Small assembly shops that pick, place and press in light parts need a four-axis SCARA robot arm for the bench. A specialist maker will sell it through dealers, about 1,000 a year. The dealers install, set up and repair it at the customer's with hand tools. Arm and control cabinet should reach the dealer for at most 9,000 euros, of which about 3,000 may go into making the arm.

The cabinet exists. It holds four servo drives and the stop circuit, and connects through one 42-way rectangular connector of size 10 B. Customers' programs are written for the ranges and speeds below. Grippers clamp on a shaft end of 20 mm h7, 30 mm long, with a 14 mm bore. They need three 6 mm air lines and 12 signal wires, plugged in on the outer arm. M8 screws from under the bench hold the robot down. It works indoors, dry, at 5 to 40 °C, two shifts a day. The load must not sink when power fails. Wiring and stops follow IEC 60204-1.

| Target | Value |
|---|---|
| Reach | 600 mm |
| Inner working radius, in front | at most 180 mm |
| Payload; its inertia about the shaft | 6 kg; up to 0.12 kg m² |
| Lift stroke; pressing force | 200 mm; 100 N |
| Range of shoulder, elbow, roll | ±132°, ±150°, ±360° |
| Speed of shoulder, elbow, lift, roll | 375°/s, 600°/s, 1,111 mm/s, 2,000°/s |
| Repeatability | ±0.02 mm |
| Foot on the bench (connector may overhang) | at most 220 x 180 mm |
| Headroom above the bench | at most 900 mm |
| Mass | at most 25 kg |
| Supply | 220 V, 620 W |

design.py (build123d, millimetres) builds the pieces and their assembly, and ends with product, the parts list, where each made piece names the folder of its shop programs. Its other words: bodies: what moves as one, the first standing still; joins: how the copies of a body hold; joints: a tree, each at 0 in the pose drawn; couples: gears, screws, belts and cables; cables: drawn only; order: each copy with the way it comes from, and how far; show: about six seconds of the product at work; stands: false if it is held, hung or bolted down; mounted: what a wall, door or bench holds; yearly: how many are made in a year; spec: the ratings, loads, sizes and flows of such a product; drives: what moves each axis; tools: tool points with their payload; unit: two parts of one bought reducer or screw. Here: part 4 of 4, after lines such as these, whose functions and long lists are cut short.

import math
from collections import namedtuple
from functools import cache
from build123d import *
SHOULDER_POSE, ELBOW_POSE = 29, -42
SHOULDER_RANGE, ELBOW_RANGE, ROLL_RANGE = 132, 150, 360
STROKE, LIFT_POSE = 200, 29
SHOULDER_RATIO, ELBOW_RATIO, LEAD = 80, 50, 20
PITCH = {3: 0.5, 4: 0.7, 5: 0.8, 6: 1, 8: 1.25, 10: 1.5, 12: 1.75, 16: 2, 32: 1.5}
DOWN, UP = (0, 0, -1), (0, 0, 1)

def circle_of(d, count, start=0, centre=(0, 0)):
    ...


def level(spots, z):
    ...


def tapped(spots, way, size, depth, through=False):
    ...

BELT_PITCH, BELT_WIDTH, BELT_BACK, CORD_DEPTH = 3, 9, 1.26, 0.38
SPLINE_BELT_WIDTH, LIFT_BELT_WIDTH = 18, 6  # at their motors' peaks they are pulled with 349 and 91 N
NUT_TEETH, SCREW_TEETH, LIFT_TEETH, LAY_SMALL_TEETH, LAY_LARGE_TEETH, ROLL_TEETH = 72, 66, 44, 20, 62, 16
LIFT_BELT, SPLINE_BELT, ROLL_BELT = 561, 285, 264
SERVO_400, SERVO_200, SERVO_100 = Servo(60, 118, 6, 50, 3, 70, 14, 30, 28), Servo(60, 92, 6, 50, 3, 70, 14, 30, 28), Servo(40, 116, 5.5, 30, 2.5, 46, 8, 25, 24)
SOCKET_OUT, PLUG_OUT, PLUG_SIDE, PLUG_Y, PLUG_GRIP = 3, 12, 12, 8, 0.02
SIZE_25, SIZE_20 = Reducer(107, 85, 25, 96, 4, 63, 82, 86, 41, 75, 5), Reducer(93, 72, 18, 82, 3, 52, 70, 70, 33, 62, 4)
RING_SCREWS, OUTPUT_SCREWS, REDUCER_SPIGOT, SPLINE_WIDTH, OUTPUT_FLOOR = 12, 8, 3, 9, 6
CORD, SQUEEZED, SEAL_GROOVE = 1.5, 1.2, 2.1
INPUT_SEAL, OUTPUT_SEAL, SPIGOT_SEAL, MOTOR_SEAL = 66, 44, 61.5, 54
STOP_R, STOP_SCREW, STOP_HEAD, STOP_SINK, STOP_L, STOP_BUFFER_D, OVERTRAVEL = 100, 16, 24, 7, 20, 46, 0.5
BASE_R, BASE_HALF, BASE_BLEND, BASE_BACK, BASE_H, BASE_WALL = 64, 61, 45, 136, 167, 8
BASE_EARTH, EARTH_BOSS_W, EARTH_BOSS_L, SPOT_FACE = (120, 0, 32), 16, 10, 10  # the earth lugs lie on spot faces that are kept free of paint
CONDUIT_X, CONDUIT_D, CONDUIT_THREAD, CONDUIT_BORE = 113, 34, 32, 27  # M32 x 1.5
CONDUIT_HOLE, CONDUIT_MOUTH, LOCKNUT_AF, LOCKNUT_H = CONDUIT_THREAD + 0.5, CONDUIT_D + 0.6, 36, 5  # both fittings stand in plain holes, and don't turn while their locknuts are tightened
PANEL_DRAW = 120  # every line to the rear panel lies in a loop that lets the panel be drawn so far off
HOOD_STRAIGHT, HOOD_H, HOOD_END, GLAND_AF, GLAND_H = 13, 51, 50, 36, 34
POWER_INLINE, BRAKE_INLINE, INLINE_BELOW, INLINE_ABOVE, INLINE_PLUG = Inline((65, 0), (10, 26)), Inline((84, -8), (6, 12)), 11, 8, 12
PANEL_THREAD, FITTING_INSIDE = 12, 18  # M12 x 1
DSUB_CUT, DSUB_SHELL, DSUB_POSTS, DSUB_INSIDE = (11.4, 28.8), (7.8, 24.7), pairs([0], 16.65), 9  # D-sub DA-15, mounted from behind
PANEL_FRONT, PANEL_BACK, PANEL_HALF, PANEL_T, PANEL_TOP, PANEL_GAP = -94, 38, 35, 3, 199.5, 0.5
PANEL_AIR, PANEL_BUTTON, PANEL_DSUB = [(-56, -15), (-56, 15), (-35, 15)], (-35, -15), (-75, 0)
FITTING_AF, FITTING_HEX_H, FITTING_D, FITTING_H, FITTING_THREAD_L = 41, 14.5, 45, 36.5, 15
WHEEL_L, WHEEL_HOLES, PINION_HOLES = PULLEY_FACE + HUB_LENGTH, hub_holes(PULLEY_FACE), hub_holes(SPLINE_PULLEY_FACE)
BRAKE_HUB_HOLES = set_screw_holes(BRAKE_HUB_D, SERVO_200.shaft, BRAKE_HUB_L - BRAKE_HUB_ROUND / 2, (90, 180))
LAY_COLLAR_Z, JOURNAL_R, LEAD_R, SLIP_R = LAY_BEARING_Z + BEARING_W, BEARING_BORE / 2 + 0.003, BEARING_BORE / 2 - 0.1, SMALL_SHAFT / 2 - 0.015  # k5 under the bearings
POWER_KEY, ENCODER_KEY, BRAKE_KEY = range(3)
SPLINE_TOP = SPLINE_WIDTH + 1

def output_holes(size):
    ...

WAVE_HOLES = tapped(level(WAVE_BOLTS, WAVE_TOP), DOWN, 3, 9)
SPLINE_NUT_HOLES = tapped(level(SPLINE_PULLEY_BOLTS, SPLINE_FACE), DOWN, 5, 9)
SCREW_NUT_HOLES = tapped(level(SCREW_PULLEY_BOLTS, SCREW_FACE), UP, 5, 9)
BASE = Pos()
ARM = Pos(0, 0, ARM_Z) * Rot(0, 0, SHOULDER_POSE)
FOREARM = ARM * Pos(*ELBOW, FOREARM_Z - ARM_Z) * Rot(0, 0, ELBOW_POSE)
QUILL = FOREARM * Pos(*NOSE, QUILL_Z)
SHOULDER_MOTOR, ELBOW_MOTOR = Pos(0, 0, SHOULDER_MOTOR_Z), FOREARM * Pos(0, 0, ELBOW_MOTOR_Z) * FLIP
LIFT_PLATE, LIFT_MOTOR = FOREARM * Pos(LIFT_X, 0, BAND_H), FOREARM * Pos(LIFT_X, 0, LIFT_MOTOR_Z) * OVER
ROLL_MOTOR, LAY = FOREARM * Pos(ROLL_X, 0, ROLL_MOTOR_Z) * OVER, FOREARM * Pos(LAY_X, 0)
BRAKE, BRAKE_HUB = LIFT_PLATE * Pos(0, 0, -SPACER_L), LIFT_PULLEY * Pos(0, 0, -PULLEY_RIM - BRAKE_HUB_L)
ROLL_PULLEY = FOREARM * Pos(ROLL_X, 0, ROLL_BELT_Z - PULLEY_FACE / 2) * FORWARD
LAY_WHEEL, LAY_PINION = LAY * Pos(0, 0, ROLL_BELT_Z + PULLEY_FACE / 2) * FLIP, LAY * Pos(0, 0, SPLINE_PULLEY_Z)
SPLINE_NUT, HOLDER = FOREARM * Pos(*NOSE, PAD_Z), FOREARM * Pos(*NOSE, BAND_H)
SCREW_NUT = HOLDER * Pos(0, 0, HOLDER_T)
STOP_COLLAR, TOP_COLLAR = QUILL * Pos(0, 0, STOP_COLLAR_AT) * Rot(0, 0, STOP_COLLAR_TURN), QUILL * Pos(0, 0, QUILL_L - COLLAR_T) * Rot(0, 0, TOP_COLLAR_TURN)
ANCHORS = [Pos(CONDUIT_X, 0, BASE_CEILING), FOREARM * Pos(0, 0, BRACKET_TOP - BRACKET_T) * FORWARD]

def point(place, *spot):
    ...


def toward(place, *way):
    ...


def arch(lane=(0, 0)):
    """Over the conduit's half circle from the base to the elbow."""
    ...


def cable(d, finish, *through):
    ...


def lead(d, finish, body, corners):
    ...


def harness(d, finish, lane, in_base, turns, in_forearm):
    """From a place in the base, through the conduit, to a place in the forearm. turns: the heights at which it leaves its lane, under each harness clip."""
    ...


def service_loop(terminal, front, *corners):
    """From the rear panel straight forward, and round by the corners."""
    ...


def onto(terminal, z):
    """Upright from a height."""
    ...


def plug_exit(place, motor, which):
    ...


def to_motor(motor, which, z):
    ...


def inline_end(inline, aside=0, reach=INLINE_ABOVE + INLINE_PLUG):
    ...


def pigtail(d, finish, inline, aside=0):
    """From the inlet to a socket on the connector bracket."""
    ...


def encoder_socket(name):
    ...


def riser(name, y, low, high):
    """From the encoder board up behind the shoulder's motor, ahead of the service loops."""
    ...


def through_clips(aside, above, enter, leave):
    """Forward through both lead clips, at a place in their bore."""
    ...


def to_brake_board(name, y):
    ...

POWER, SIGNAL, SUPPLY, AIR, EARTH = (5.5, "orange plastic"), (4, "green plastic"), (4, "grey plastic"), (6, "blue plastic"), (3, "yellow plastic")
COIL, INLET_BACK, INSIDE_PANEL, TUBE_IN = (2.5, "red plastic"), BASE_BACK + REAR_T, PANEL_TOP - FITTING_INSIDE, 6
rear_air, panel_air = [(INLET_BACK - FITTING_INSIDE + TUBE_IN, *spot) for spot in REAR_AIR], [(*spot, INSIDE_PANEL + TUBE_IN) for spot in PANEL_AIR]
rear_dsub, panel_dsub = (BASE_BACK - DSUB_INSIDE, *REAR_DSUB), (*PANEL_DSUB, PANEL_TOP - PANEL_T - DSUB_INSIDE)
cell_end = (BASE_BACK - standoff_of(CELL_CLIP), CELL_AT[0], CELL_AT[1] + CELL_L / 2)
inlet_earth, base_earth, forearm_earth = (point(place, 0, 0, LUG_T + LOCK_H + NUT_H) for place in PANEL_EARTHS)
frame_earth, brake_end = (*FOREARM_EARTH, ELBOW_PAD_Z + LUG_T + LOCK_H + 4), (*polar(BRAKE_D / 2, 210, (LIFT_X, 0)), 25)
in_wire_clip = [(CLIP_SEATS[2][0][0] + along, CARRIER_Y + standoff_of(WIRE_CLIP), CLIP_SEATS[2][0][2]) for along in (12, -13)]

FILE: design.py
# Rails, all from the controller's cabinet through the Han 10 B inlet:
#   servo power, 3 x 220 V: J1 and J2 2.8 A (8.4 A peak), J3 1.6 A (4.8 A), J4 1.1 A (limited to 3.1 A by its drive); each motor has its own drive and a 4 x 0.75 mm2 cable
#     to its power plug, J2 to J4 by way of the 12-way socket on the connector bracket
#   5 V, 0.6 A and four RS-485 pairs: trunk cable to the encoder board, and from there one 6-core cable to each encoder's plug
#   3.6 V, 0.1 mA: lithium cell to the encoder board, which keeps the turn counts when the controller is off
#   24 V, 0.6 A: 3-core cable, by way of the 3-way socket, to the brake board; the cabinet's brake relay or the release button feeds the coils of J3 and J4 and the button's lamp.
#     A 33 V suppressor on the board takes the coils' current down, so that the brakes close within 20 ms
#   earth: inlet to a stud on the rear panel; from a second stud to the base, and from a third through the conduit to the forearm frame
#   user: 12 wires between the two D-sub sockets, and three 6 mm air tubes
# The cabinet holds the mains breaker and the fuse of each rail. Its two-channel stop circuit makes a stop of category 1 (IEC 60204-1): the drives brake all four axes,
# the brake relay drops, and the torque goes off when the brakes have closed. Without mains, each drive shorts its motor's windings (dynamic braking).
# The harness is made on the bench, with the user panel at one end and the base's fitting at the other. Every line of it ends in a plug, a push-in union or a lug at both ends,
# and those at the base pass one by one through that fitting's hole. Both fittings go in without a turn, so the harness lies untwisted with the arm stretched out.
# Its lines are robot cables for 360 degrees of twist a metre; the joints give 240. A clip on an anchor grips them at each end of the conduit.
# The first cable is the conduit, a hollow hose round the twelve that follow its arch
CABLES = [
    cable(CONDUIT_D, "black plastic", ["base", [CONDUIT_X, 0, BASE_H + FITTING_HEX_H], UP], *arch(), ["forearm", point(FOREARM, 0, 0, PANEL_TOP + FITTING_HEX_H), DOWN]),
    lead(*POWER, "base", service_loop((INLET_BACK, PLUG_Y, 48), 90, (19, 50, 41), (-1, 44, 18), (15, 5, 19), *onto(plug_exit(BASE, 0, POWER_KEY), 33))),
    cable(*SIGNAL, ["base", encoder_socket("J1"), UP], ["base", plug_exit(BASE, 0, ENCODER_KEY), UP]),
    lead(7, "green plastic", "base", service_loop((INLET_BACK, -6, 50), 126, (75, -45, 9), (58, -45, 64), (72, 1, 61), *onto(encoder_socket("trunk"), 38))),
    lead(*COIL, "base", [*onto(cell_end, 97)[::-1], (61, -23, 101), (55, -26, 32), *onto(encoder_socket("cell"), 37)]),
    lead(*EARTH, "base", service_loop((INLET_BACK, -14, 90), 120, (118, *inlet_earth[1:]), inlet_earth)),
    lead(*EARTH, "base", service_loop(base_earth, 116, (79, -31, 43), (113, -37, 15), (123, -13, BASE_EARTH[2]), (123, -3.5, BASE_EARTH[2]))),
    *(pigtail(*POWER, POWER_INLINE, aside) for aside in (-8, 0, 8)),
    pigtail(*SUPPLY, BRAKE_INLINE),
    harness(*POWER, 11, service_loop(inline_end(POWER_INLINE, -8), 65, (52, -23, 116)), (115, 154), to_motor(1, POWER_KEY, 152)),
    harness(*POWER, 10, service_loop(inline_end(POWER_INLINE, 8), 56, (65, -12, 131)), (111, 149), [(-24, 25, 160), (-55, 25, 162), *to_motor(2, POWER_KEY, 150)]),
    harness(*POWER, 9, service_loop(inline_end(POWER_INLINE), 58, (61, -10, 103)), (117, 160), [(-28, -7, 140), *through_clips(2.5, 0, -46, -158), *to_motor(3, POWER_KEY, 164)]),
    harness(*SIGNAL, 5, riser("J2", 0, 80, 104), (126, 160), to_motor(1, ENCODER_KEY, 152)),
    harness(*SIGNAL, 3, riser("J3", 18, 35, 42), (126, 157), [(-35, 21, 166), (-49, 18, 166), *to_motor(2, ENCODER_KEY, 154)]),
    harness(*SIGNAL, 7, [*riser("J4", -18, 33, 100), (74, -36, 116)], (129, 160), [(2, -27, 154), *through_clips(-1.5, -3, -60, -154), *to_motor(3, ENCODER_KEY, 140)]),
    harness(*SUPPLY, 8, service_loop(inline_end(BRAKE_INLINE), 70, (87, -50, 107), (112, -23, 125)), (129, 161), [*through_clips(-3, 1, -25, -172), (-186, -8, 122), *to_brake_board("supply", -12)]),
    harness(6, "grey plastic", 1, service_loop(rear_dsub, 115, (93, 55, 87), (73, 7, 85)), (119, 147), onto(panel_dsub, 170)),
    harness(*AIR, 0, service_loop(rear_air[0], 110, (64, 29, 44), (97, -14, 110)), (117, 147), onto(panel_air[0], 163)),
    harness(*AIR, 2, service_loop(rear_air[1], 110, (46, 39, 82), (63, 21, 106)), (122, 136), onto(panel_air[1], 157)),
    harness(*AIR, 4, service_loop(rear_air[2], 110, (50, 52, 75), (60, 22, 129)), (109, 151), onto(panel_air[2], 144)),
    harness(*EARTH, 6, service_loop(forearm_earth, 107, (72, -46, 103), (82, -22, 80)), (131, 166), [(46, 0, 141), (46, 0, 60), *onto(frame_earth, 40)]),
    lead(3, "grey plastic", "forearm", [*onto((*PANEL_BUTTON, INSIDE_PANEL), 173)[::-1], *through_clips(0, 4, -47, -155), (-176, -12, 138), *to_brake_board("button", -12)]),
    lead(*COIL, "forearm", [brake_end, (-108, -28, 20), (-122, -50, 30), (-135, -48, 60), *in_wire_clip, (-188, -14, 78), *to_brake_board("lift", -9)]),
    lead(*COIL, "forearm", [*to_motor(3, BRAKE_KEY, 80)[::-1], *to_brake_board("roll", -16)]),
]


# ---- The product ----
def copies(name, first, last=None):
    """Copies 1 to first, or first to last."""
    return [f"{name}-{k}" for k in (range(first, last + 1) if last else range(1, first + 1))]


def one(*names):
    return [f"{name}-1" for name in names]


def made(name, material, finish, **more):
    return {name: {"folder": name.lower().replace(" ", "_"), "material": material, "finish": finish, **more}}


def thread(d, start, end, male=False, pitch=None):
    return {"male": male, "d": d, "pitch": pitch or PITCH[d], "from": list(start), "to": list(end)}


def threads(holes):
    return [thread(holes.d, spot, Vector(spot) + Vector(holes.way) * holes.depth) for spot in holes.spots]


def unit(bought, finish, material, grams, **more):
    return {"bought": bought, "finish": finish, "material": material, "grams": grams, **more}


def servo_pieces(name, bought, grams, **rotor):
    return {
        f"{name} stator": unit(bought, "black paint", "aluminium", grams[0]),
        f"{name} rotor": unit(bought, "steel", "steel", grams[1], **rotor),
        f"{name} encoder": unit(bought, "black plastic", "PBT-GF30", grams[2]),
    }


def reducer_pieces(name, bought, size, grams, **ring):
    return {
        f"{name} circular spline": unit(bought, "steel", "ductile iron", grams[0]),
        f"{name} bearing ring": unit(bought, "steel", "bearing steel", grams[1], **ring),
        f"{name} output ring": unit(bought, "steel", "bearing steel", grams[2], threads=threads(output_holes(size))),
        f"{name} flexspline": unit(bought, "steel", "alloy steel", grams[3]),
        f"{name} wave generator": unit(bought, "steel", "steel", grams[4], threads=threads(WAVE_HOLES)),
    }


def put(names, way=UP, travel=60, place=BASE):
    return {"put": [names] if isinstance(names, str) else names, "from": toward(place, *way), "travel": travel}


def laid_on(name):
    return {"put": [name], "in_place": "wound"}


def group(name, *steps):
    return {"group": name, "steps": list(steps)}


def motor_parts(name, k=1):
    return [f"{name} {part}-{k}" for part in ("stator", "rotor", "encoder")]


def gear_parts(name):
    return one(*(f"{name} {part}" for part in ("circular spline", "bearing ring", "output ring", "flexspline")))


def rotor_parts(name, k):
    return [f"Arm motor rotor-{k}", f"Key-{k}", f"{name} wave generator-1", f"Wave washer-{k}", f"Shaft screw-{k}", *copies("Wave screw", 3 * k - 2, 3 * k)]


def arm_motor_steps(name, k, place, flange, *seal):
    return group(
        f"{name.lower()} motor", {"put": motor_parts("Arm motor", k)}, put(f"Motor seal-{k}", place=place), put(flange, place=place),
        put(copies("Arm motor screw", 4 * k - 3, 4 * k), DOWN, 130, place),
        *seal, put(f"Key-{k}", (1, 0, 0), 12, place), put(f"{name} wave generator-1", place=place), put(f"Wave washer-{k}", place=place),
        put([f"Shaft screw-{k}", *copies("Wave screw", 3 * k - 2, 3 * k)], place=place),
    )


def flanged(name, pulley, flange):
    return group(name, {"put": [flange]}, put(pulley, travel=20))


def stock_pulley_piece(teeth, width, bore, grams, holes=()):
    return unit(f"timing pulley 3GT, {teeth} teeth, for {width} mm belts, two flanges, bore {bore}", "aluminium", "aluminium", grams, threads=[t for hole in holes for t in threads(hole)])


def anchored(k):
    """The locknut draws the fitting down on the anchor; then the clip is closed round the harness."""
    return [
        put(f"Harness anchor-{k}", DOWN, 30), put(f"Conduit nut-{k}", DOWN, 20), put(f"Cable insert-{k + 2}", DOWN, 20), put(f"Harness clip-{k}", DOWN, 20),
        put(f"Harness clip screw-{k}", BEHIND, 30, ANCHORS[k - 1]),
    ]


def earthed(k, way, last):
    return [put(name, way) for name in (f"Earth lug-{k}", f"Earth washer-{k}", last)]


def set_screw_steps(name, first, place, holes):
    return [put(f"{name}-{first + k}", -Vector(hole.way), 40, place) for k, hole in enumerate(holes)]


def hinge(name, on, moves, place, **more):
    return {"name": name, "type": "hinge", "on": on, "moves": moves, "at": point(place, 0, 0, 0), "axis": UP, **more}


AHEAD, BEHIND, LEFT, RIGHT = (-1, 0, 0), (1, 0, 0), (0, -1, 0), (0, 1, 0)
CAST, TURNED, SHEET = "aluminium A356", "aluminium 6061-T6", "steel DC01"
QUILL_SET, BRAKE_NAME, INLET_NAME = "ball screw spline 20 x 20 with rotary nuts", "spring-applied brake 24 V 7 W 0.62 N m", "Han 10 B connector, 42 ways 10 A 250 V"
POWER_PAIR, BRAKE_PAIR, URETHANE = "in-line connector, keyed and latched, 12 ways 13 A 600 V", "in-line connector, keyed and latched, 3 ways 5 A", "urethane rubber"

# Cap screws are of grade 12.9. Threadlocker goes on the set screws, the stop and tension screws, and every screw in a reducer, a pulley or a collar.
STANDARD = {
    "ISO7380 M3x8": ["Clip screw"], "ISO4762 M3x6": ["Encoder board screw", "Brake board screw", "Lead clip screw"], "ISO4762 M3x8": ["Belt cover screw"],
    "ISO4762 M3x10": ["Wave screw"], "ISO4762 M3x25": ["Elbow ring screw"], "ISO4762 M4x8": ["Harness clip screw"],
    "ISO4762 M4x10": ["Lift motor screw", "Roll motor screw", "Bracket screw", "Carrier screw", "Earth screw"], "ISO4762 M4x12": ["Arm motor screw", "Shaft screw", "Plate screw", "Inlet screw"],
    "ISO4762 M4x14": ["Nut flange screw", "Housing screw"], "ISO4762 M4x16": ["Flange screw", "Collar screw"],
    "ISO4762 M4x20": ["Elbow output screw", "Holder screw"], "ISO4762 M4x25": ["Brake screw", "Top collar screw", "Tension screw"], "ISO4762 M4x40": ["Shoulder ring screw"],
    "ISO4762 M5x12": ["Pulley screw"], "ISO4762 M5x16": ["Shoulder output screw"],
    "ISO4762 M10x16": ["Elbow stop screw"], "ISO4762 M16x20": ["Elbow stop bolt"],
    "ISO7380 M4x8": ["Floor screw"], "ISO7380 M4x10": ["Rear screw", "Cap screw", "Cover screw"], "ISO7380 M4x14": ["Spline flange screw"],
    "ISO10642 M3x8": ["Panel screw"], "ISO4026 M4x5": ["Hub set screw"], "ISO4026 M4x6": ["Pulley set screw"],
    "ISO4032 M4": ["Earth nut", "Inlet nut"], "ISO4032 M3": ["Cover nut", "Clip nut"], "ISO7089 M4": ["Slot washer"],
    "ISO2338 5x30": ["Tension pin"],
    "STANDOFF M3x8": ["Standoff"], "STUD M4x10": ["Earth stud"], "BEARING 6201": ["Bearing inner ring", "Bearing outer ring"],
    f"ORING {SPIGOT_SEAL}x{CORD}": ["Flange seal"], f"ORING {INPUT_SEAL}x{CORD}": ["Input seal"], f"ORING {OUTPUT_SEAL}x{CORD}": ["Output seal"],
    f"ORING {MOTOR_SEAL}x{CORD}": ["Motor seal"],
}

product = {
    "name": "SCARA robot, 600 mm, 6 kg",
    "yearly": 1000,
    "pieces": {
        **made("Base", CAST, "white paint"), **made("Inner arm", CAST, "white paint"), **made("Forearm frame", CAST, "white paint"),
        **made("Forearm cover", "ABS", "white plastic"), **made("Belt cover", "ABS", "#b4b4b4 plastic"),
        **made("Arm cover", "aluminium 5052-H32", "white paint"), **made("Elbow cap", "aluminium 5052-H32", "white paint"),
        **made("User panel", "aluminium 5052-H32", "#8c8c8c paint"), **made("Rear panel", SHEET, "zinc steel"), **made("Floor plate", SHEET, "zinc steel"),
        **made("Left bracket", "structural steel S355", "zinc steel"), **made("Right bracket", "structural steel S355", "zinc steel"),
        **made("Lift motor plate", "mild steel S235", "zinc steel"), **made("Roll motor plate", "mild steel S235", "zinc steel"),
        **made("Wave washer", SHEET, "blackened steel"), **made("Motor flange", TURNED, "aluminium"), **made("Nut holder", TURNED, "aluminium"),
        **made("Shoulder flange", TURNED, "white paint"), **made("Connector bracket", SHEET, "zinc steel"),
        **made("Harness anchor", "mild steel S235", "zinc steel"), **made("Board carrier", SHEET, "zinc steel"),
        **made("Nut pulley", TURNED, "aluminium", set=True), **made("Screw pulley", TURNED, "aluminium", set=True),
        **made("Layshaft wheel", TURNED, "aluminium", set=True), **made("Layshaft housing", TURNED, "aluminium"),
        **made("Nut pulley flange", "aluminium 5052-H32", "aluminium"), **made("Screw pulley flange", "aluminium 5052-H32", "aluminium"),
        **made("Wheel flange", "aluminium 5052-H32", "aluminium"),
        **made("Brake spacer", TURNED, "aluminium"), **made("Layshaft", "steel C45", "blackened steel"), **made("Brake hub", "steel C45", "blackened steel"),
        **made("Elbow stop", "steel C45", "blackened steel"), **made("Top collar", "steel C45", "nickel"), **made("Stop collar", "steel C45", "nickel"),
        **made("Encoder board", "FR4", "green plastic"), **made("Brake board", "FR4", "green plastic"),
        **{name: {"bought": bought} for bought, names in STANDARD.items() for name in names},
        "Cover stud": {"bought": "STUD M3x15", "finish": "white paint"}, "Shoulder stop screw": {"bought": f"ISO4762 M{STOP_SCREW}x{STOP_L}", "finish": "zinc steel"},
        **servo_pieces("Arm motor", "AC servo motor 400 W 220 V 1.27 N m 5000 rpm with absolute encoder and shaft seal", (930, 290, 80), threads=[thread(4, (0, 0, SERVO_400.reach), (0, 0, SERVO_400.reach - 11))]),
        **servo_pieces("Lift motor", "AC servo motor 200 W 220 V 0.64 N m 6000 rpm with absolute encoder", (620, 200, 80)),
        **servo_pieces("Roll motor", "AC servo motor 100 W 220 V 0.32 N m 5000 rpm with absolute encoder and 24 V holding brake", (510, 110, 40)),
        **reducer_pieces("Shoulder", "strain wave reducer size 25, 80:1, with crossed roller bearing", SIZE_25, (380, 330, 550, 70, 170)),
        **reducer_pieces("Elbow", "strain wave reducer size 20, 50:1, with crossed roller bearing", SIZE_20, (270, 160, 360, 50, 140),
                         threads=threads(tapped(level(circle_of(SIZE_20.bolts, RING_SCREWS), SPLINE_TOP), UP, SIZE_20.screw, SIZE_20.ring - SPLINE_TOP))),
        "Quill": unit(QUILL_SET, "chrome", "hardened steel", 480),
        "Spline nut": unit(QUILL_SET, "steel", "bearing steel", 330, threads=threads(SPLINE_NUT_HOLES)),
        "Spline nut bearing": unit(QUILL_SET, "steel", "bearing steel", 240),
        "Screw nut": unit(QUILL_SET, "steel", "bearing steel", 290, threads=threads(SCREW_NUT_HOLES)),
        "Screw nut bearing": unit(QUILL_SET, "steel", "bearing steel", 240),
        "Brake": unit(BRAKE_NAME, "blackened steel", "steel", 180),
        "Brake disc": unit(BRAKE_NAME, "dark grey plastic", "friction lining", 15),
        "Lift belt": unit(f"timing belt 3GT {LIFT_BELT} x {LIFT_BELT_WIDTH}", "black rubber", "rubber", 9),
        "Spline belt": unit(f"timing belt 3GT {SPLINE_BELT} x {SPLINE_BELT_WIDTH}", "black rubber", "rubber", 13),
        "Roll belt": unit(f"timing belt 3GT {ROLL_BELT} x {BELT_WIDTH}", "black rubber", "rubber", 6),
        "Lift pulley": stock_pulley_piece(LIFT_TEETH, LIFT_BELT_WIDTH, "14 H7 with keyway", 29),
        "Layshaft pinion": stock_pulley_piece(LAY_SMALL_TEETH, SPLINE_BELT_WIDTH, "8 H7", 17, PINION_HOLES),
        "Roll pulley": stock_pulley_piece(ROLL_TEETH, BELT_WIDTH, "8 H7", 9, WHEEL_HOLES),
        "Dowel": unit("diamond locating pin, shank 4 p6 x 5, head 4 e7 x 6.8", "steel", "hardened steel", 0.9),
        "Shoulder dowel": unit("diamond locating pin, shank 4 p6 x 7, head 4 e7 x 14.8", "steel", "hardened steel", 1.6),
        "Key": unit("parallel key DIN 6885 A 5 x 5 x 20", "steel", "steel", 4),
        "Circlip": unit("circlip DIN 472 32 x 1.2", "blackened steel", "spring steel", 2, flexible=True),
        "Preload spring": unit("wave spring for a 32 mm bearing, 3 mm free, 90 N as fitted", "steel", "spring steel", 0.9, flexible=True),
        "Shoulder buffer": unit("urethane sleeve 46 x 23.5 x 9, 60 Shore D", "#d8d4c8 plastic", URETHANE, 13),
        "Elbow buffer": unit("urethane sleeve 32 x 23.5 x 16, 95 Shore A", "black rubber", URETHANE, 7),
        "Quill buffer": unit("urethane sleeve 43 x 31.5 x 20, 95 Shore A", "black rubber", URETHANE, 16),
        "Earth washer": unit("serrated lock washer DIN 6798 A 4.3", "zinc steel", "spring steel", 0.2),
        "Earth lug": unit("ring terminal M4, 1.5 mm2", "nickel", "copper", 0.3),  # its crimp barrel is left out
        "Motor plug": unit("servo power plug, coded, 4 ways 9 A 250 V", "black plastic", "PA6", 8),
        "Encoder plug": unit("servo encoder plug, coded, 6 ways 1 A 30 V", "black plastic", "PA6", 6),
        "Brake plug": unit("servo brake plug, coded, 2 ways 1 A 30 V", "black plastic", "PA6", 5),
        "Power socket": unit(POWER_PAIR, "white plastic", "PA6", 7), "Power plug": unit(POWER_PAIR, "white plastic", "PA6", 7),
        "Brake supply socket": unit(BRAKE_PAIR, "black plastic", "PA6", 2), "Brake supply plug": unit(BRAKE_PAIR, "black plastic", "PA6", 2),
        "Inlet": unit(INLET_NAME, "#707070 paint", "aluminium", 190),
        "Hood": unit(INLET_NAME, "#707070 paint", "aluminium", 210, threads=[thread(CONDUIT_THREAD, (0, 0, HOOD_H), (0, 0, HOOD_H - 10))]),
        "Gland": unit("cable gland M32 x 1.5, nickel-plated brass", "chrome", "brass", 110, threads=[thread(CONDUIT_THREAD, (0, 0, 0), (0, 0, -8), True)]),
        "Conduit fitting": unit("swivel fitting M32 x 1.5 for 34 mm conduit", "black plastic", "PA6", 35, threads=[thread(CONDUIT_THREAD, (0, 0, 0), (0, 0, -FITTING_THREAD_L), True)]),
        "Cable insert": unit("slit sealing insert 35 x 10 for 12 cables", "black rubber", "rubber", 8),
        "Harness clip": unit("steel P-clip 34 mm", "zinc steel", "steel", 16),
        "Lead clip": unit("nylon P-clip 11 mm", "white plastic", "PA6", 1), "Wire clip": unit("nylon P-clip 2.5 mm", "white plastic", "PA6", 0.4),
        "Zero plug": unit("blanking plug 6 mm", "white plastic", "LDPE", 0.3),
        "Conduit nut": unit("locknut M32 x 1.5", "nickel", "brass", 13, threads=[thread(CONDUIT_THREAD, (0, 0, 0), (0, 0, LOCKNUT_H))]),
        "Air fitting": unit("push-in bulkhead union 6 mm, M12 x 1", "chrome", "brass", 16, threads=[thread(PANEL_THREAD, (0, 0, 0), (0, 0, -14), True, 1)]),
        "Release button": unit("lit push button 12 mm, 24 V 2 A", "#c8c8c8 plastic", "PC", 8, threads=[thread(PANEL_THREAD, (0, 0, 0), (0, 0, -12), True, 1)]),
        "Panel nut": unit("panel nut M12 x 1", "nickel", "brass", 3, threads=[thread(PANEL_THREAD, (0, 0, 0), (0, 0, 3.5), pitch=1)]),
        "User socket": unit("D-sub socket, 15 ways 3 A", "nickel", "steel", 10, threads=threads(tapped(level(DSUB_POSTS, 0), DOWN, 3, 5))),
        "Jack post": unit("D-sub jack post M3", "nickel", "brass", 1, threads=[thread(3, (0, 0, 0), (0, 0, -6.5), True)]),
        "Encoder cell": unit("lithium cell ER14505 3.6 V, not rechargeable, with fuse, lead and plug", "#5a3c96 plastic", "steel", 19),
        "Cell clip": unit("nylon P-clip 14 mm", "white plastic", "PA6", 2),
    },
    "bodies": {
        "base": one("Base"),
        "shoulder rotor": rotor_parts("Shoulder", 1),
        "inner arm": [
            *one("Inner arm", "Shoulder output ring", "Shoulder flexspline", "Elbow output ring", "Elbow flexspline", "Arm cover", "Elbow cap", "Cap screw"),
            *copies("Output seal", 2), *copies("Shoulder output screw", 8), *copies("Elbow output screw", 8), *copies("Cover stud", 3), *copies("Cover nut", 3),
            *one("Shoulder buffer", "Elbow stop bolt", "Elbow buffer", "Zero plug"), "Shoulder stop screw-3", *copies("Dowel", 2),
        ],
        "elbow rotor": rotor_parts("Elbow", 2),
        "forearm": [
            *one("Forearm frame", "Forearm cover", "Belt cover", "Elbow circular spline", "Elbow bearing ring", "Spline nut bearing", "Screw nut bearing", "Nut holder"),
            *one("Lift motor plate", "Lift motor stator", "Lift motor encoder", "Brake", "Roll motor plate", "Roll motor stator", "Roll motor encoder", "Layshaft housing", "Circlip"),
            *one("Lift belt", "Spline belt", "Roll belt", "Brake board", "Left bracket", "Right bracket", "User panel", "Release button", "Conduit fitting", "Board carrier", "Wire clip"),
            *one("Motor flange", "Flange seal", "Brake plug", "Elbow stop", "Elbow stop screw", "Preload spring"),
            "Arm motor stator-2", "Arm motor encoder-2", "Input seal-2", "User socket-2", "Cable insert-2", "Dowel-3",
            "Conduit nut-2", "Harness anchor-2", "Cable insert-4", "Harness clip-2", "Harness clip screw-2", *copies("Lead clip", 2), *copies("Lead clip screw", 3),
            *copies("Standoff", 5, 6), *copies("Carrier screw", 2), *copies("Spline flange screw", 6),
            *copies("Arm motor screw", 5, 8), *copies("Flange screw", 4), *copies("Motor plug", 2, 4), *copies("Encoder plug", 2, 4), *copies("Elbow ring screw", 12),
            "Motor seal-2", "Earth screw-2", "Earth lug-5", "Earth washer-5", *copies("Nut flange screw", 6), *copies("Holder screw", 4), *copies("Lift motor screw", 4),
            *copies("Brake spacer", 2), *copies("Brake screw", 2), *copies("Tension screw", 2), *copies("Tension pin", 2), *copies("Roll motor screw", 2),
            *copies("Bearing outer ring", 2), *copies("Slot washer", 10), *copies("Plate screw", 8), *copies("Housing screw", 2), *copies("Brake board screw", 2),
            *copies("Bracket screw", 4), *copies("Panel screw", 4), *copies("Air fitting", 4, 6), *copies("Panel nut", 4, 7), *copies("Jack post", 3, 4),
            *copies("Cover screw", 4), *copies("Belt cover screw", 4),
        ],
        "spline nut": [*one("Spline nut", "Nut pulley", "Nut pulley flange", "Quill buffer"), *copies("Pulley screw", 6)],
        "quill": one("Quill", "Stop collar", "Top collar", "Collar screw", "Top collar screw"),
        "screw nut": [*one("Screw nut", "Screw pulley", "Screw pulley flange"), "Quill buffer-2", *copies("Pulley screw", 7, 12)],
        "lift rotor": [*one("Lift motor rotor", "Lift pulley", "Brake hub", "Brake disc"), "Key-3", *copies("Hub set screw", 2)],
        "layshaft": [*one("Layshaft", "Layshaft wheel", "Layshaft pinion", "Wheel flange"), *copies("Bearing inner ring", 2), *copies("Pulley set screw", 3, 6)],
        "roll rotor": [*one("Roll motor rotor", "Roll pulley"), *copies("Pulley set screw", 2)],
    },
    "joins": [
        *([name, "Floor plate-1", "press"] for name in copies("Standoff", 4)),  # self-clinching, drawn without their heads
        *([name, "Board carrier-1", "press"] for name in copies("Standoff", 5, 6)), ["Zero plug-1", "Inner arm-1", "press"],
        *([name, "Arm cover-1", "press"] for name in copies("Cover stud", 3)),  # self-clinching, set before the cover is painted
        *([name, "Layshaft-1", "press"] for name in copies("Bearing inner ring", 2)),
        *([name, "Rear panel-1", "press"] for name in copies("Earth stud", 3)),  # self-clinching, drawn without their heads
        *([name, "Forearm frame-1", "press"] for name in [*copies("Tension pin", 2), "Dowel-3"]),
        ["Shoulder dowel-1", "Base-1", "press"], ["Dowel-1", "Shoulder output ring-1", "press"], ["Dowel-2", "Elbow output ring-1", "press"],
        ["Shoulder buffer-1", "Shoulder stop screw-3", "press"], ["Elbow buffer-1", "Elbow stop bolt-1", "press"],
        ["Quill buffer-1", "Spline nut-1", "press"], ["Quill buffer-2", "Screw nut-1", "press"],
        ["Nut pulley-1", "Nut pulley flange-1", "stake"], ["Screw pulley-1", "Screw pulley flange-1", "stake"], ["Layshaft wheel-1", "Wheel flange-1", "stake"],
        *([name, "Connector bracket-1", "snap"] for name in one("Power socket", "Brake supply socket")),
        # The plugs are pushed on and held by their own latches
        ["Brake plug-1", "Roll motor stator-1", "press"],
        *([f"{plug} plug-{k}", f"{name} {part}-{copy}", "press"] for k, (name, copy) in enumerate((("Arm motor", 1), ("Arm motor", 2), ("Lift motor", 1), ("Roll motor", 1)), 1)
          for plug, part in (("Motor", "stator"), ("Encoder", "encoder"))),
        ["Circlip-1", "Layshaft housing-1", "snap"], ["Cable insert-1", "Conduit fitting-2", "press"], ["Cable insert-2", "Conduit fitting-1", "press"],
        ["Stop collar-1", "Quill-1", "clamp"], ["Top collar-1", "Quill-1", "clamp"], ["Cell clip-1", "Encoder cell-1", "clamp"],
        ["Harness clip-1", "Cable insert-3", "clamp"], ["Harness clip-2", "Cable insert-4", "clamp"],
    ],
    # The controller keeps two zones out of these ranges: the elbow stays within 145 degrees while the shoulder is past 105 on the same side, clear of the conduit,
    # and the tool stays 50 mm clear of the base and the inlet's hood.
    "joints": [
        hinge("shoulder", "base", "inner arm", ARM, range=[-SHOULDER_RANGE - SHOULDER_POSE, SHOULDER_RANGE - SHOULDER_POSE]),
        hinge("elbow", "inner arm", "forearm", FOREARM, range=[-ELBOW_RANGE - ELBOW_POSE, ELBOW_RANGE - ELBOW_POSE]),
        hinge("roll", "forearm", "spline nut", SPLINE_NUT, range=[-ROLL_RANGE, ROLL_RANGE]),
        {**hinge("lift", "spline nut", "quill", SPLINE_NUT, range=[LIFT_POSE - STROKE, LIFT_POSE]), "type": "slide"},
        hinge("shoulder rotor", "base", "shoulder rotor", SHOULDER_MOTOR),
        hinge("elbow rotor", "forearm", "elbow rotor", ELBOW_MOTOR),
        hinge("screw nut", "forearm", "screw nut", SCREW_NUT),
        hinge("lift rotor", "forearm", "lift rotor", LIFT_MOTOR),
        hinge("layshaft", "forearm", "layshaft", LAY * Pos(0, 0, LAY_COLLAR_Z)),
        hinge("roll rotor", "forearm", "roll rotor", ROLL_MOTOR),
    ],
    "couples": [
        {"follows": "shoulder rotor", "drive": "shoulder", "ratio": -SHOULDER_RATIO, "between": one("Shoulder wave generator", "Shoulder flexspline"), "unit": True},
        {"follows": "elbow rotor", "drive": "elbow", "ratio": ELBOW_RATIO, "between": one("Elbow wave generator", "Elbow flexspline"), "unit": True},
        # The screw nut also follows the roll, turn for turn, so that the quill keeps its height
        {"follows": "screw nut", "drive": "lift", "ratio": -360 / LEAD, "between": one("Screw nut", "Quill"), "unit": True},
        {"follows": "lift rotor", "drive": "screw nut", "between": one("Lift pulley", "Screw pulley"), "belt": "Lift belt-1"},
        {"follows": "layshaft", "drive": "roll", "between": one("Layshaft pinion", "Nut pulley"), "belt": "Spline belt-1"},
        {"follows": "roll rotor", "drive": "layshaft", "between": one("Roll pulley", "Layshaft wheel"), "belt": "Roll belt-1"},
    ],
    "drives": [
        {"joint": "shoulder", "by": motor_parts("Arm motor", 1)[:2], "rated": 80, "peak": 178, "speed": 375},
        {"joint": "elbow", "by": motor_parts("Arm motor", 2)[:2], "rated": 33, "peak": 73, "speed": 600},
        {"joint": "lift", "by": motor_parts("Lift motor")[:2], "rated": 270, "peak": 810, "speed": 1111, "brake": True, "with": "roll"},
        {"joint": "roll", "by": motor_parts("Roll motor")[:2], "rated": 4.23, "peak": 12, "speed": 2000, "brake": True},  # the peak is the drive's current limit, which spares the spline belt
    ],
    "tools": [{"on": "Quill-1", "at": point(QUILL, 0, 0, 0), "payload_kg": 6}],
    "cables": CABLES,
    "order": [
        {"put": one("Base")},
        group("floor plate", {"put": one("Floor plate")}, put(copies("Standoff", 4), DOWN), put("Encoder board-1"), put(copies("Encoder board screw", 4))),
        put("@floor plate", DOWN), put(copies("Floor screw", 4), DOWN), put(["Shoulder dowel-1", *copies("Shoulder stop screw", 2)]), *earthed(4, BEHIND, "Earth screw-1"),
        arm_motor_steps("Shoulder", 1, SHOULDER_MOTOR, "Shoulder flange-1"), put("@shoulder motor", travel=160),
        group("shoulder reducer", {"put": gear_parts("Shoulder")}, put("Input seal-1", DOWN), put(one("Output seal", "Dowel"))),
        put("@shoulder reducer"), put(copies("Shoulder ring screw", 12)), {"put": one("Motor plug", "Encoder plug"), "path": [[12, 0, 0], [0, 0, 20], [110, 0, 0]]},
        put("Inner arm-1"), put([*copies("Shoulder output screw", 8), "Elbow stop bolt-1"]), put("Elbow buffer-1"), put("Shoulder stop screw-3", DOWN), put("Shoulder buffer-1", DOWN),
        group("arm cover", {"put": one("Arm cover")}, put(copies("Cover stud", 3))),
        put("@arm cover"), put(copies("Cover nut", 3), DOWN),
        group("elbow reducer", {"put": gear_parts("Elbow")}, put("Input seal-2"), put(["Output seal-2", "Dowel-2"], DOWN)),
        group("elbow", {"put": one("Forearm frame")}, put(["Dowel-3", "Elbow stop-1"], DOWN), put("Elbow stop screw-1", DOWN), put(copies("Tension pin", 2)),
              put("@elbow reducer", DOWN), put(copies("Elbow ring screw", 12), travel=80)),
        put("@elbow"), put(copies("Elbow output screw", 8), DOWN), put("Elbow cap-1", DOWN), put("Cap screw-1", DOWN),
        arm_motor_steps("Elbow", 2, ELBOW_MOTOR, "Motor flange-1", put("Flange seal-1", DOWN)), put("@elbow motor", travel=80), put(copies("Flange screw", 4), travel=150),
        # The nuts come off their quill onto the maker's sleeves, which keep the balls in; the quill pushes the sleeves out again.
        put(one("Spline nut", "Spline nut bearing"), travel=100), put(copies("Spline flange screw", 6)), put("Quill buffer-1", DOWN),
        flanged("spline pulley", "Nut pulley-1", "Nut pulley flange-1"), put("@spline pulley"), put(copies("Pulley screw", 6)),
        group("layshaft", {"put": one("Layshaft")}, put(one("Bearing inner ring", "Bearing outer ring"), DOWN), put(["Bearing inner ring-2", "Bearing outer ring-2"]), put("Preload spring-1"),
              put("Layshaft housing-1"), put("Circlip-1", DOWN), put("Layshaft pinion-1"), *set_screw_steps("Pulley set screw", 5, LAY_PINION, PINION_HOLES), laid_on("Spline belt-1")),
        # The spline belt comes down with the layshaft, and slides onto the nut pulley's open top.
        # The layshaft, and then the roll motor, is drawn back by a force gauge hooked round it, and screwed down under that pull.
        put("@layshaft", travel=80), put(copies("Slot washer", 9, 10)), put(copies("Housing screw", 2)),
        group("roll motor", {"put": motor_parts("Roll motor")}, put("Roll motor plate-1", DOWN), put(copies("Roll motor screw", 2), travel=100),
              put("Roll pulley-1", DOWN), *set_screw_steps("Pulley set screw", 1, ROLL_PULLEY, WHEEL_HOLES)),
        # The roll belt is hung on the motor's pulley, and the wheel's open top slides up into it.
        put("@roll motor", travel=80), laid_on("Roll belt-1"),
        flanged("wheel", "Layshaft wheel-1", "Wheel flange-1"), put("@wheel", DOWN, 30), *set_screw_steps("Pulley set screw", 3, LAY_WHEEL, WHEEL_HOLES),
        put(copies("Slot washer", 5, 8)), put(copies("Plate screw", 5, 8)),
        # The brake is screwed tight while it is closed: its disc then centres it on the hub.
        group("lift motor", {"put": motor_parts("Lift motor")}, put("Lift motor plate-1", DOWN), put(copies("Lift motor screw", 4), travel=110), put("Key-3", BEHIND, 12, LIFT_MOTOR),
              put("Lift pulley-1", DOWN), laid_on("Lift belt-1"), put("Brake hub-1", DOWN), *set_screw_steps("Hub set screw", 1, BRAKE_HUB, BRAKE_HUB_HOLES),
              put(copies("Brake spacer", 2), DOWN), put(one("Brake", "Brake disc"), DOWN), put(copies("Brake screw", 2), DOWN)),
        put("@lift motor", travel=140),
        # With the lift motor at the near end of its slots, the belt lies slack against the posts, and the screw pulley's flange passes through it.
        flanged("screw pulley", "Screw pulley-1", "Screw pulley flange-1"),
        group("screw nut", {"put": one("Nut holder")}, put(one("Screw nut", "Screw nut bearing")), put(copies("Nut flange screw", 6)), put("Quill buffer-2"),
              put("@screw pulley", DOWN), put(copies("Pulley screw", 7, 12), DOWN)),
        put("@screw nut"), put(copies("Holder screw", 4)), put("Quill-1", travel=220),
        put(copies("Tension screw", 2), BEHIND, 30, FOREARM), put(copies("Slot washer", 4)), put(copies("Plate screw", 4)),
        group("board carrier", {"put": one("Board carrier")}, put(copies("Standoff", 5, 6), LEFT, place=FOREARM), put("Brake board-1", RIGHT, place=FOREARM),
              put([*copies("Brake board screw", 2), "Wire clip-1"], RIGHT, place=FOREARM), put("Lead clip screw-3", RIGHT, place=FOREARM)),
        put("@board carrier", travel=120), put(copies("Carrier screw", 2), travel=120),
        # The harness goes on with its base end loose, and the cover is threaded over that end before its fitting goes into the deck.
        group("harness", {"put": one("User panel")}, put([*copies("Air fitting", 4, 6), "Release button-1"]), put(copies("Panel nut", 4, 7), DOWN), put("User socket-2", DOWN),
              put(copies("Jack post", 3, 4)), put(one("Left bracket", "Right bracket"), DOWN), put(copies("Panel screw", 4)),
              put("Conduit fitting-1"), put("Cable insert-2"), *anchored(2), put("Lead clip-1", RIGHT, 20, FOREARM), put("Lead clip screw-1", RIGHT, 20, FOREARM)),
        put("@harness", travel=160), put(copies("Bracket screw", 4), travel=160), *earthed(5, UP, "Earth screw-2"),
        put(["Motor plug-2", "Encoder plug-2"], BEHIND, 12, FOREARM), put(["Motor plug-3", "Encoder plug-3"], (0, 1, 0), 12, FOREARM),
        put(["Motor plug-4", "Encoder plug-4", "Brake plug-1"], AHEAD, 12, FOREARM), put("Lead clip-2", RIGHT, 20, FOREARM), put("Lead clip screw-2", RIGHT, 20, FOREARM),
        put("Forearm cover-1", travel=240), put(copies("Cover screw", 4), travel=160),
        group("base fitting", {"put": ["Conduit fitting-2"]}, put("Cable insert-1")), put("@base fitting"), *anchored(1),
        # The harness is plugged in while the rear panel stands before its window; its loops then fold into the base.
        group("connectors", {"put": one("Connector bracket")}, put(one("Power socket", "Brake supply socket"), BEHIND, 20)),
        group("rear panel", {"put": one("Rear panel")}, put([*one("Inlet", "Clip screw"), *copies("Earth stud", 3), *copies("Air fitting", 3)], BEHIND), put(copies("Inlet screw", 4), BEHIND),
              put([*one("User socket", "Cell clip"), *copies("Panel nut", 3)], AHEAD), put("@connectors", AHEAD), put(copies("Inlet nut", 4), AHEAD), put(copies("Jack post", 2), BEHIND),
              put("Encoder cell-1", DOWN), put("Clip nut-1", AHEAD),
              *(step for k in (1, 2, 3) for step in earthed(k, AHEAD, f"Earth nut-{k}")), put(one("Power plug", "Brake supply plug"), AHEAD, 20)),
        put("@rear panel", BEHIND, PANEL_DRAW), put(copies("Rear screw", 4), BEHIND), put("Hood-1", BEHIND), put("Gland-1", BEHIND),
        put("Belt cover-1", DOWN, 120), put(copies("Belt cover screw", 4), DOWN),
        put("Stop collar-1", DOWN), put("Collar screw-1", (0, 1, 0), 30, STOP_COLLAR), put("Top collar-1"), put("Top collar screw-1", (0, 1, 0), 40, TOP_COLLAR),
        put("Zero plug-1"),  # once the zeros are set
    ],
    "show": [
        {"move": {"shoulder": 25, "elbow": 5, "lift": 20, "roll": 0}, "seconds": 0.8},
        {"move": {"lift": -110}, "seconds": 0.6},
        {"move": {"lift": 20}, "seconds": 0.6},
        {"move": {"shoulder": -85, "elbow": 125, "roll": 360}, "seconds": 1.5},
        {"move": {"lift": -110}, "seconds": 0.6},
        {"move": {"lift": 20}, "seconds": 0.6},
        {"move": {"shoulder": 0, "elbow": 0, "lift": 0, "roll": 0}, "seconds": 1.3},
    ],
    "stands": False,
    "mounted": one("Base"),  # four M8 screws and two dowels, from under the bench
    "spec": {"grams": 21500, "volts": 220, "watts": 620, "loads": [{"on": "Quill-1", "newtons": 100, "way": UP, "at": point(QUILL, 0, 0, 0)}]},
}
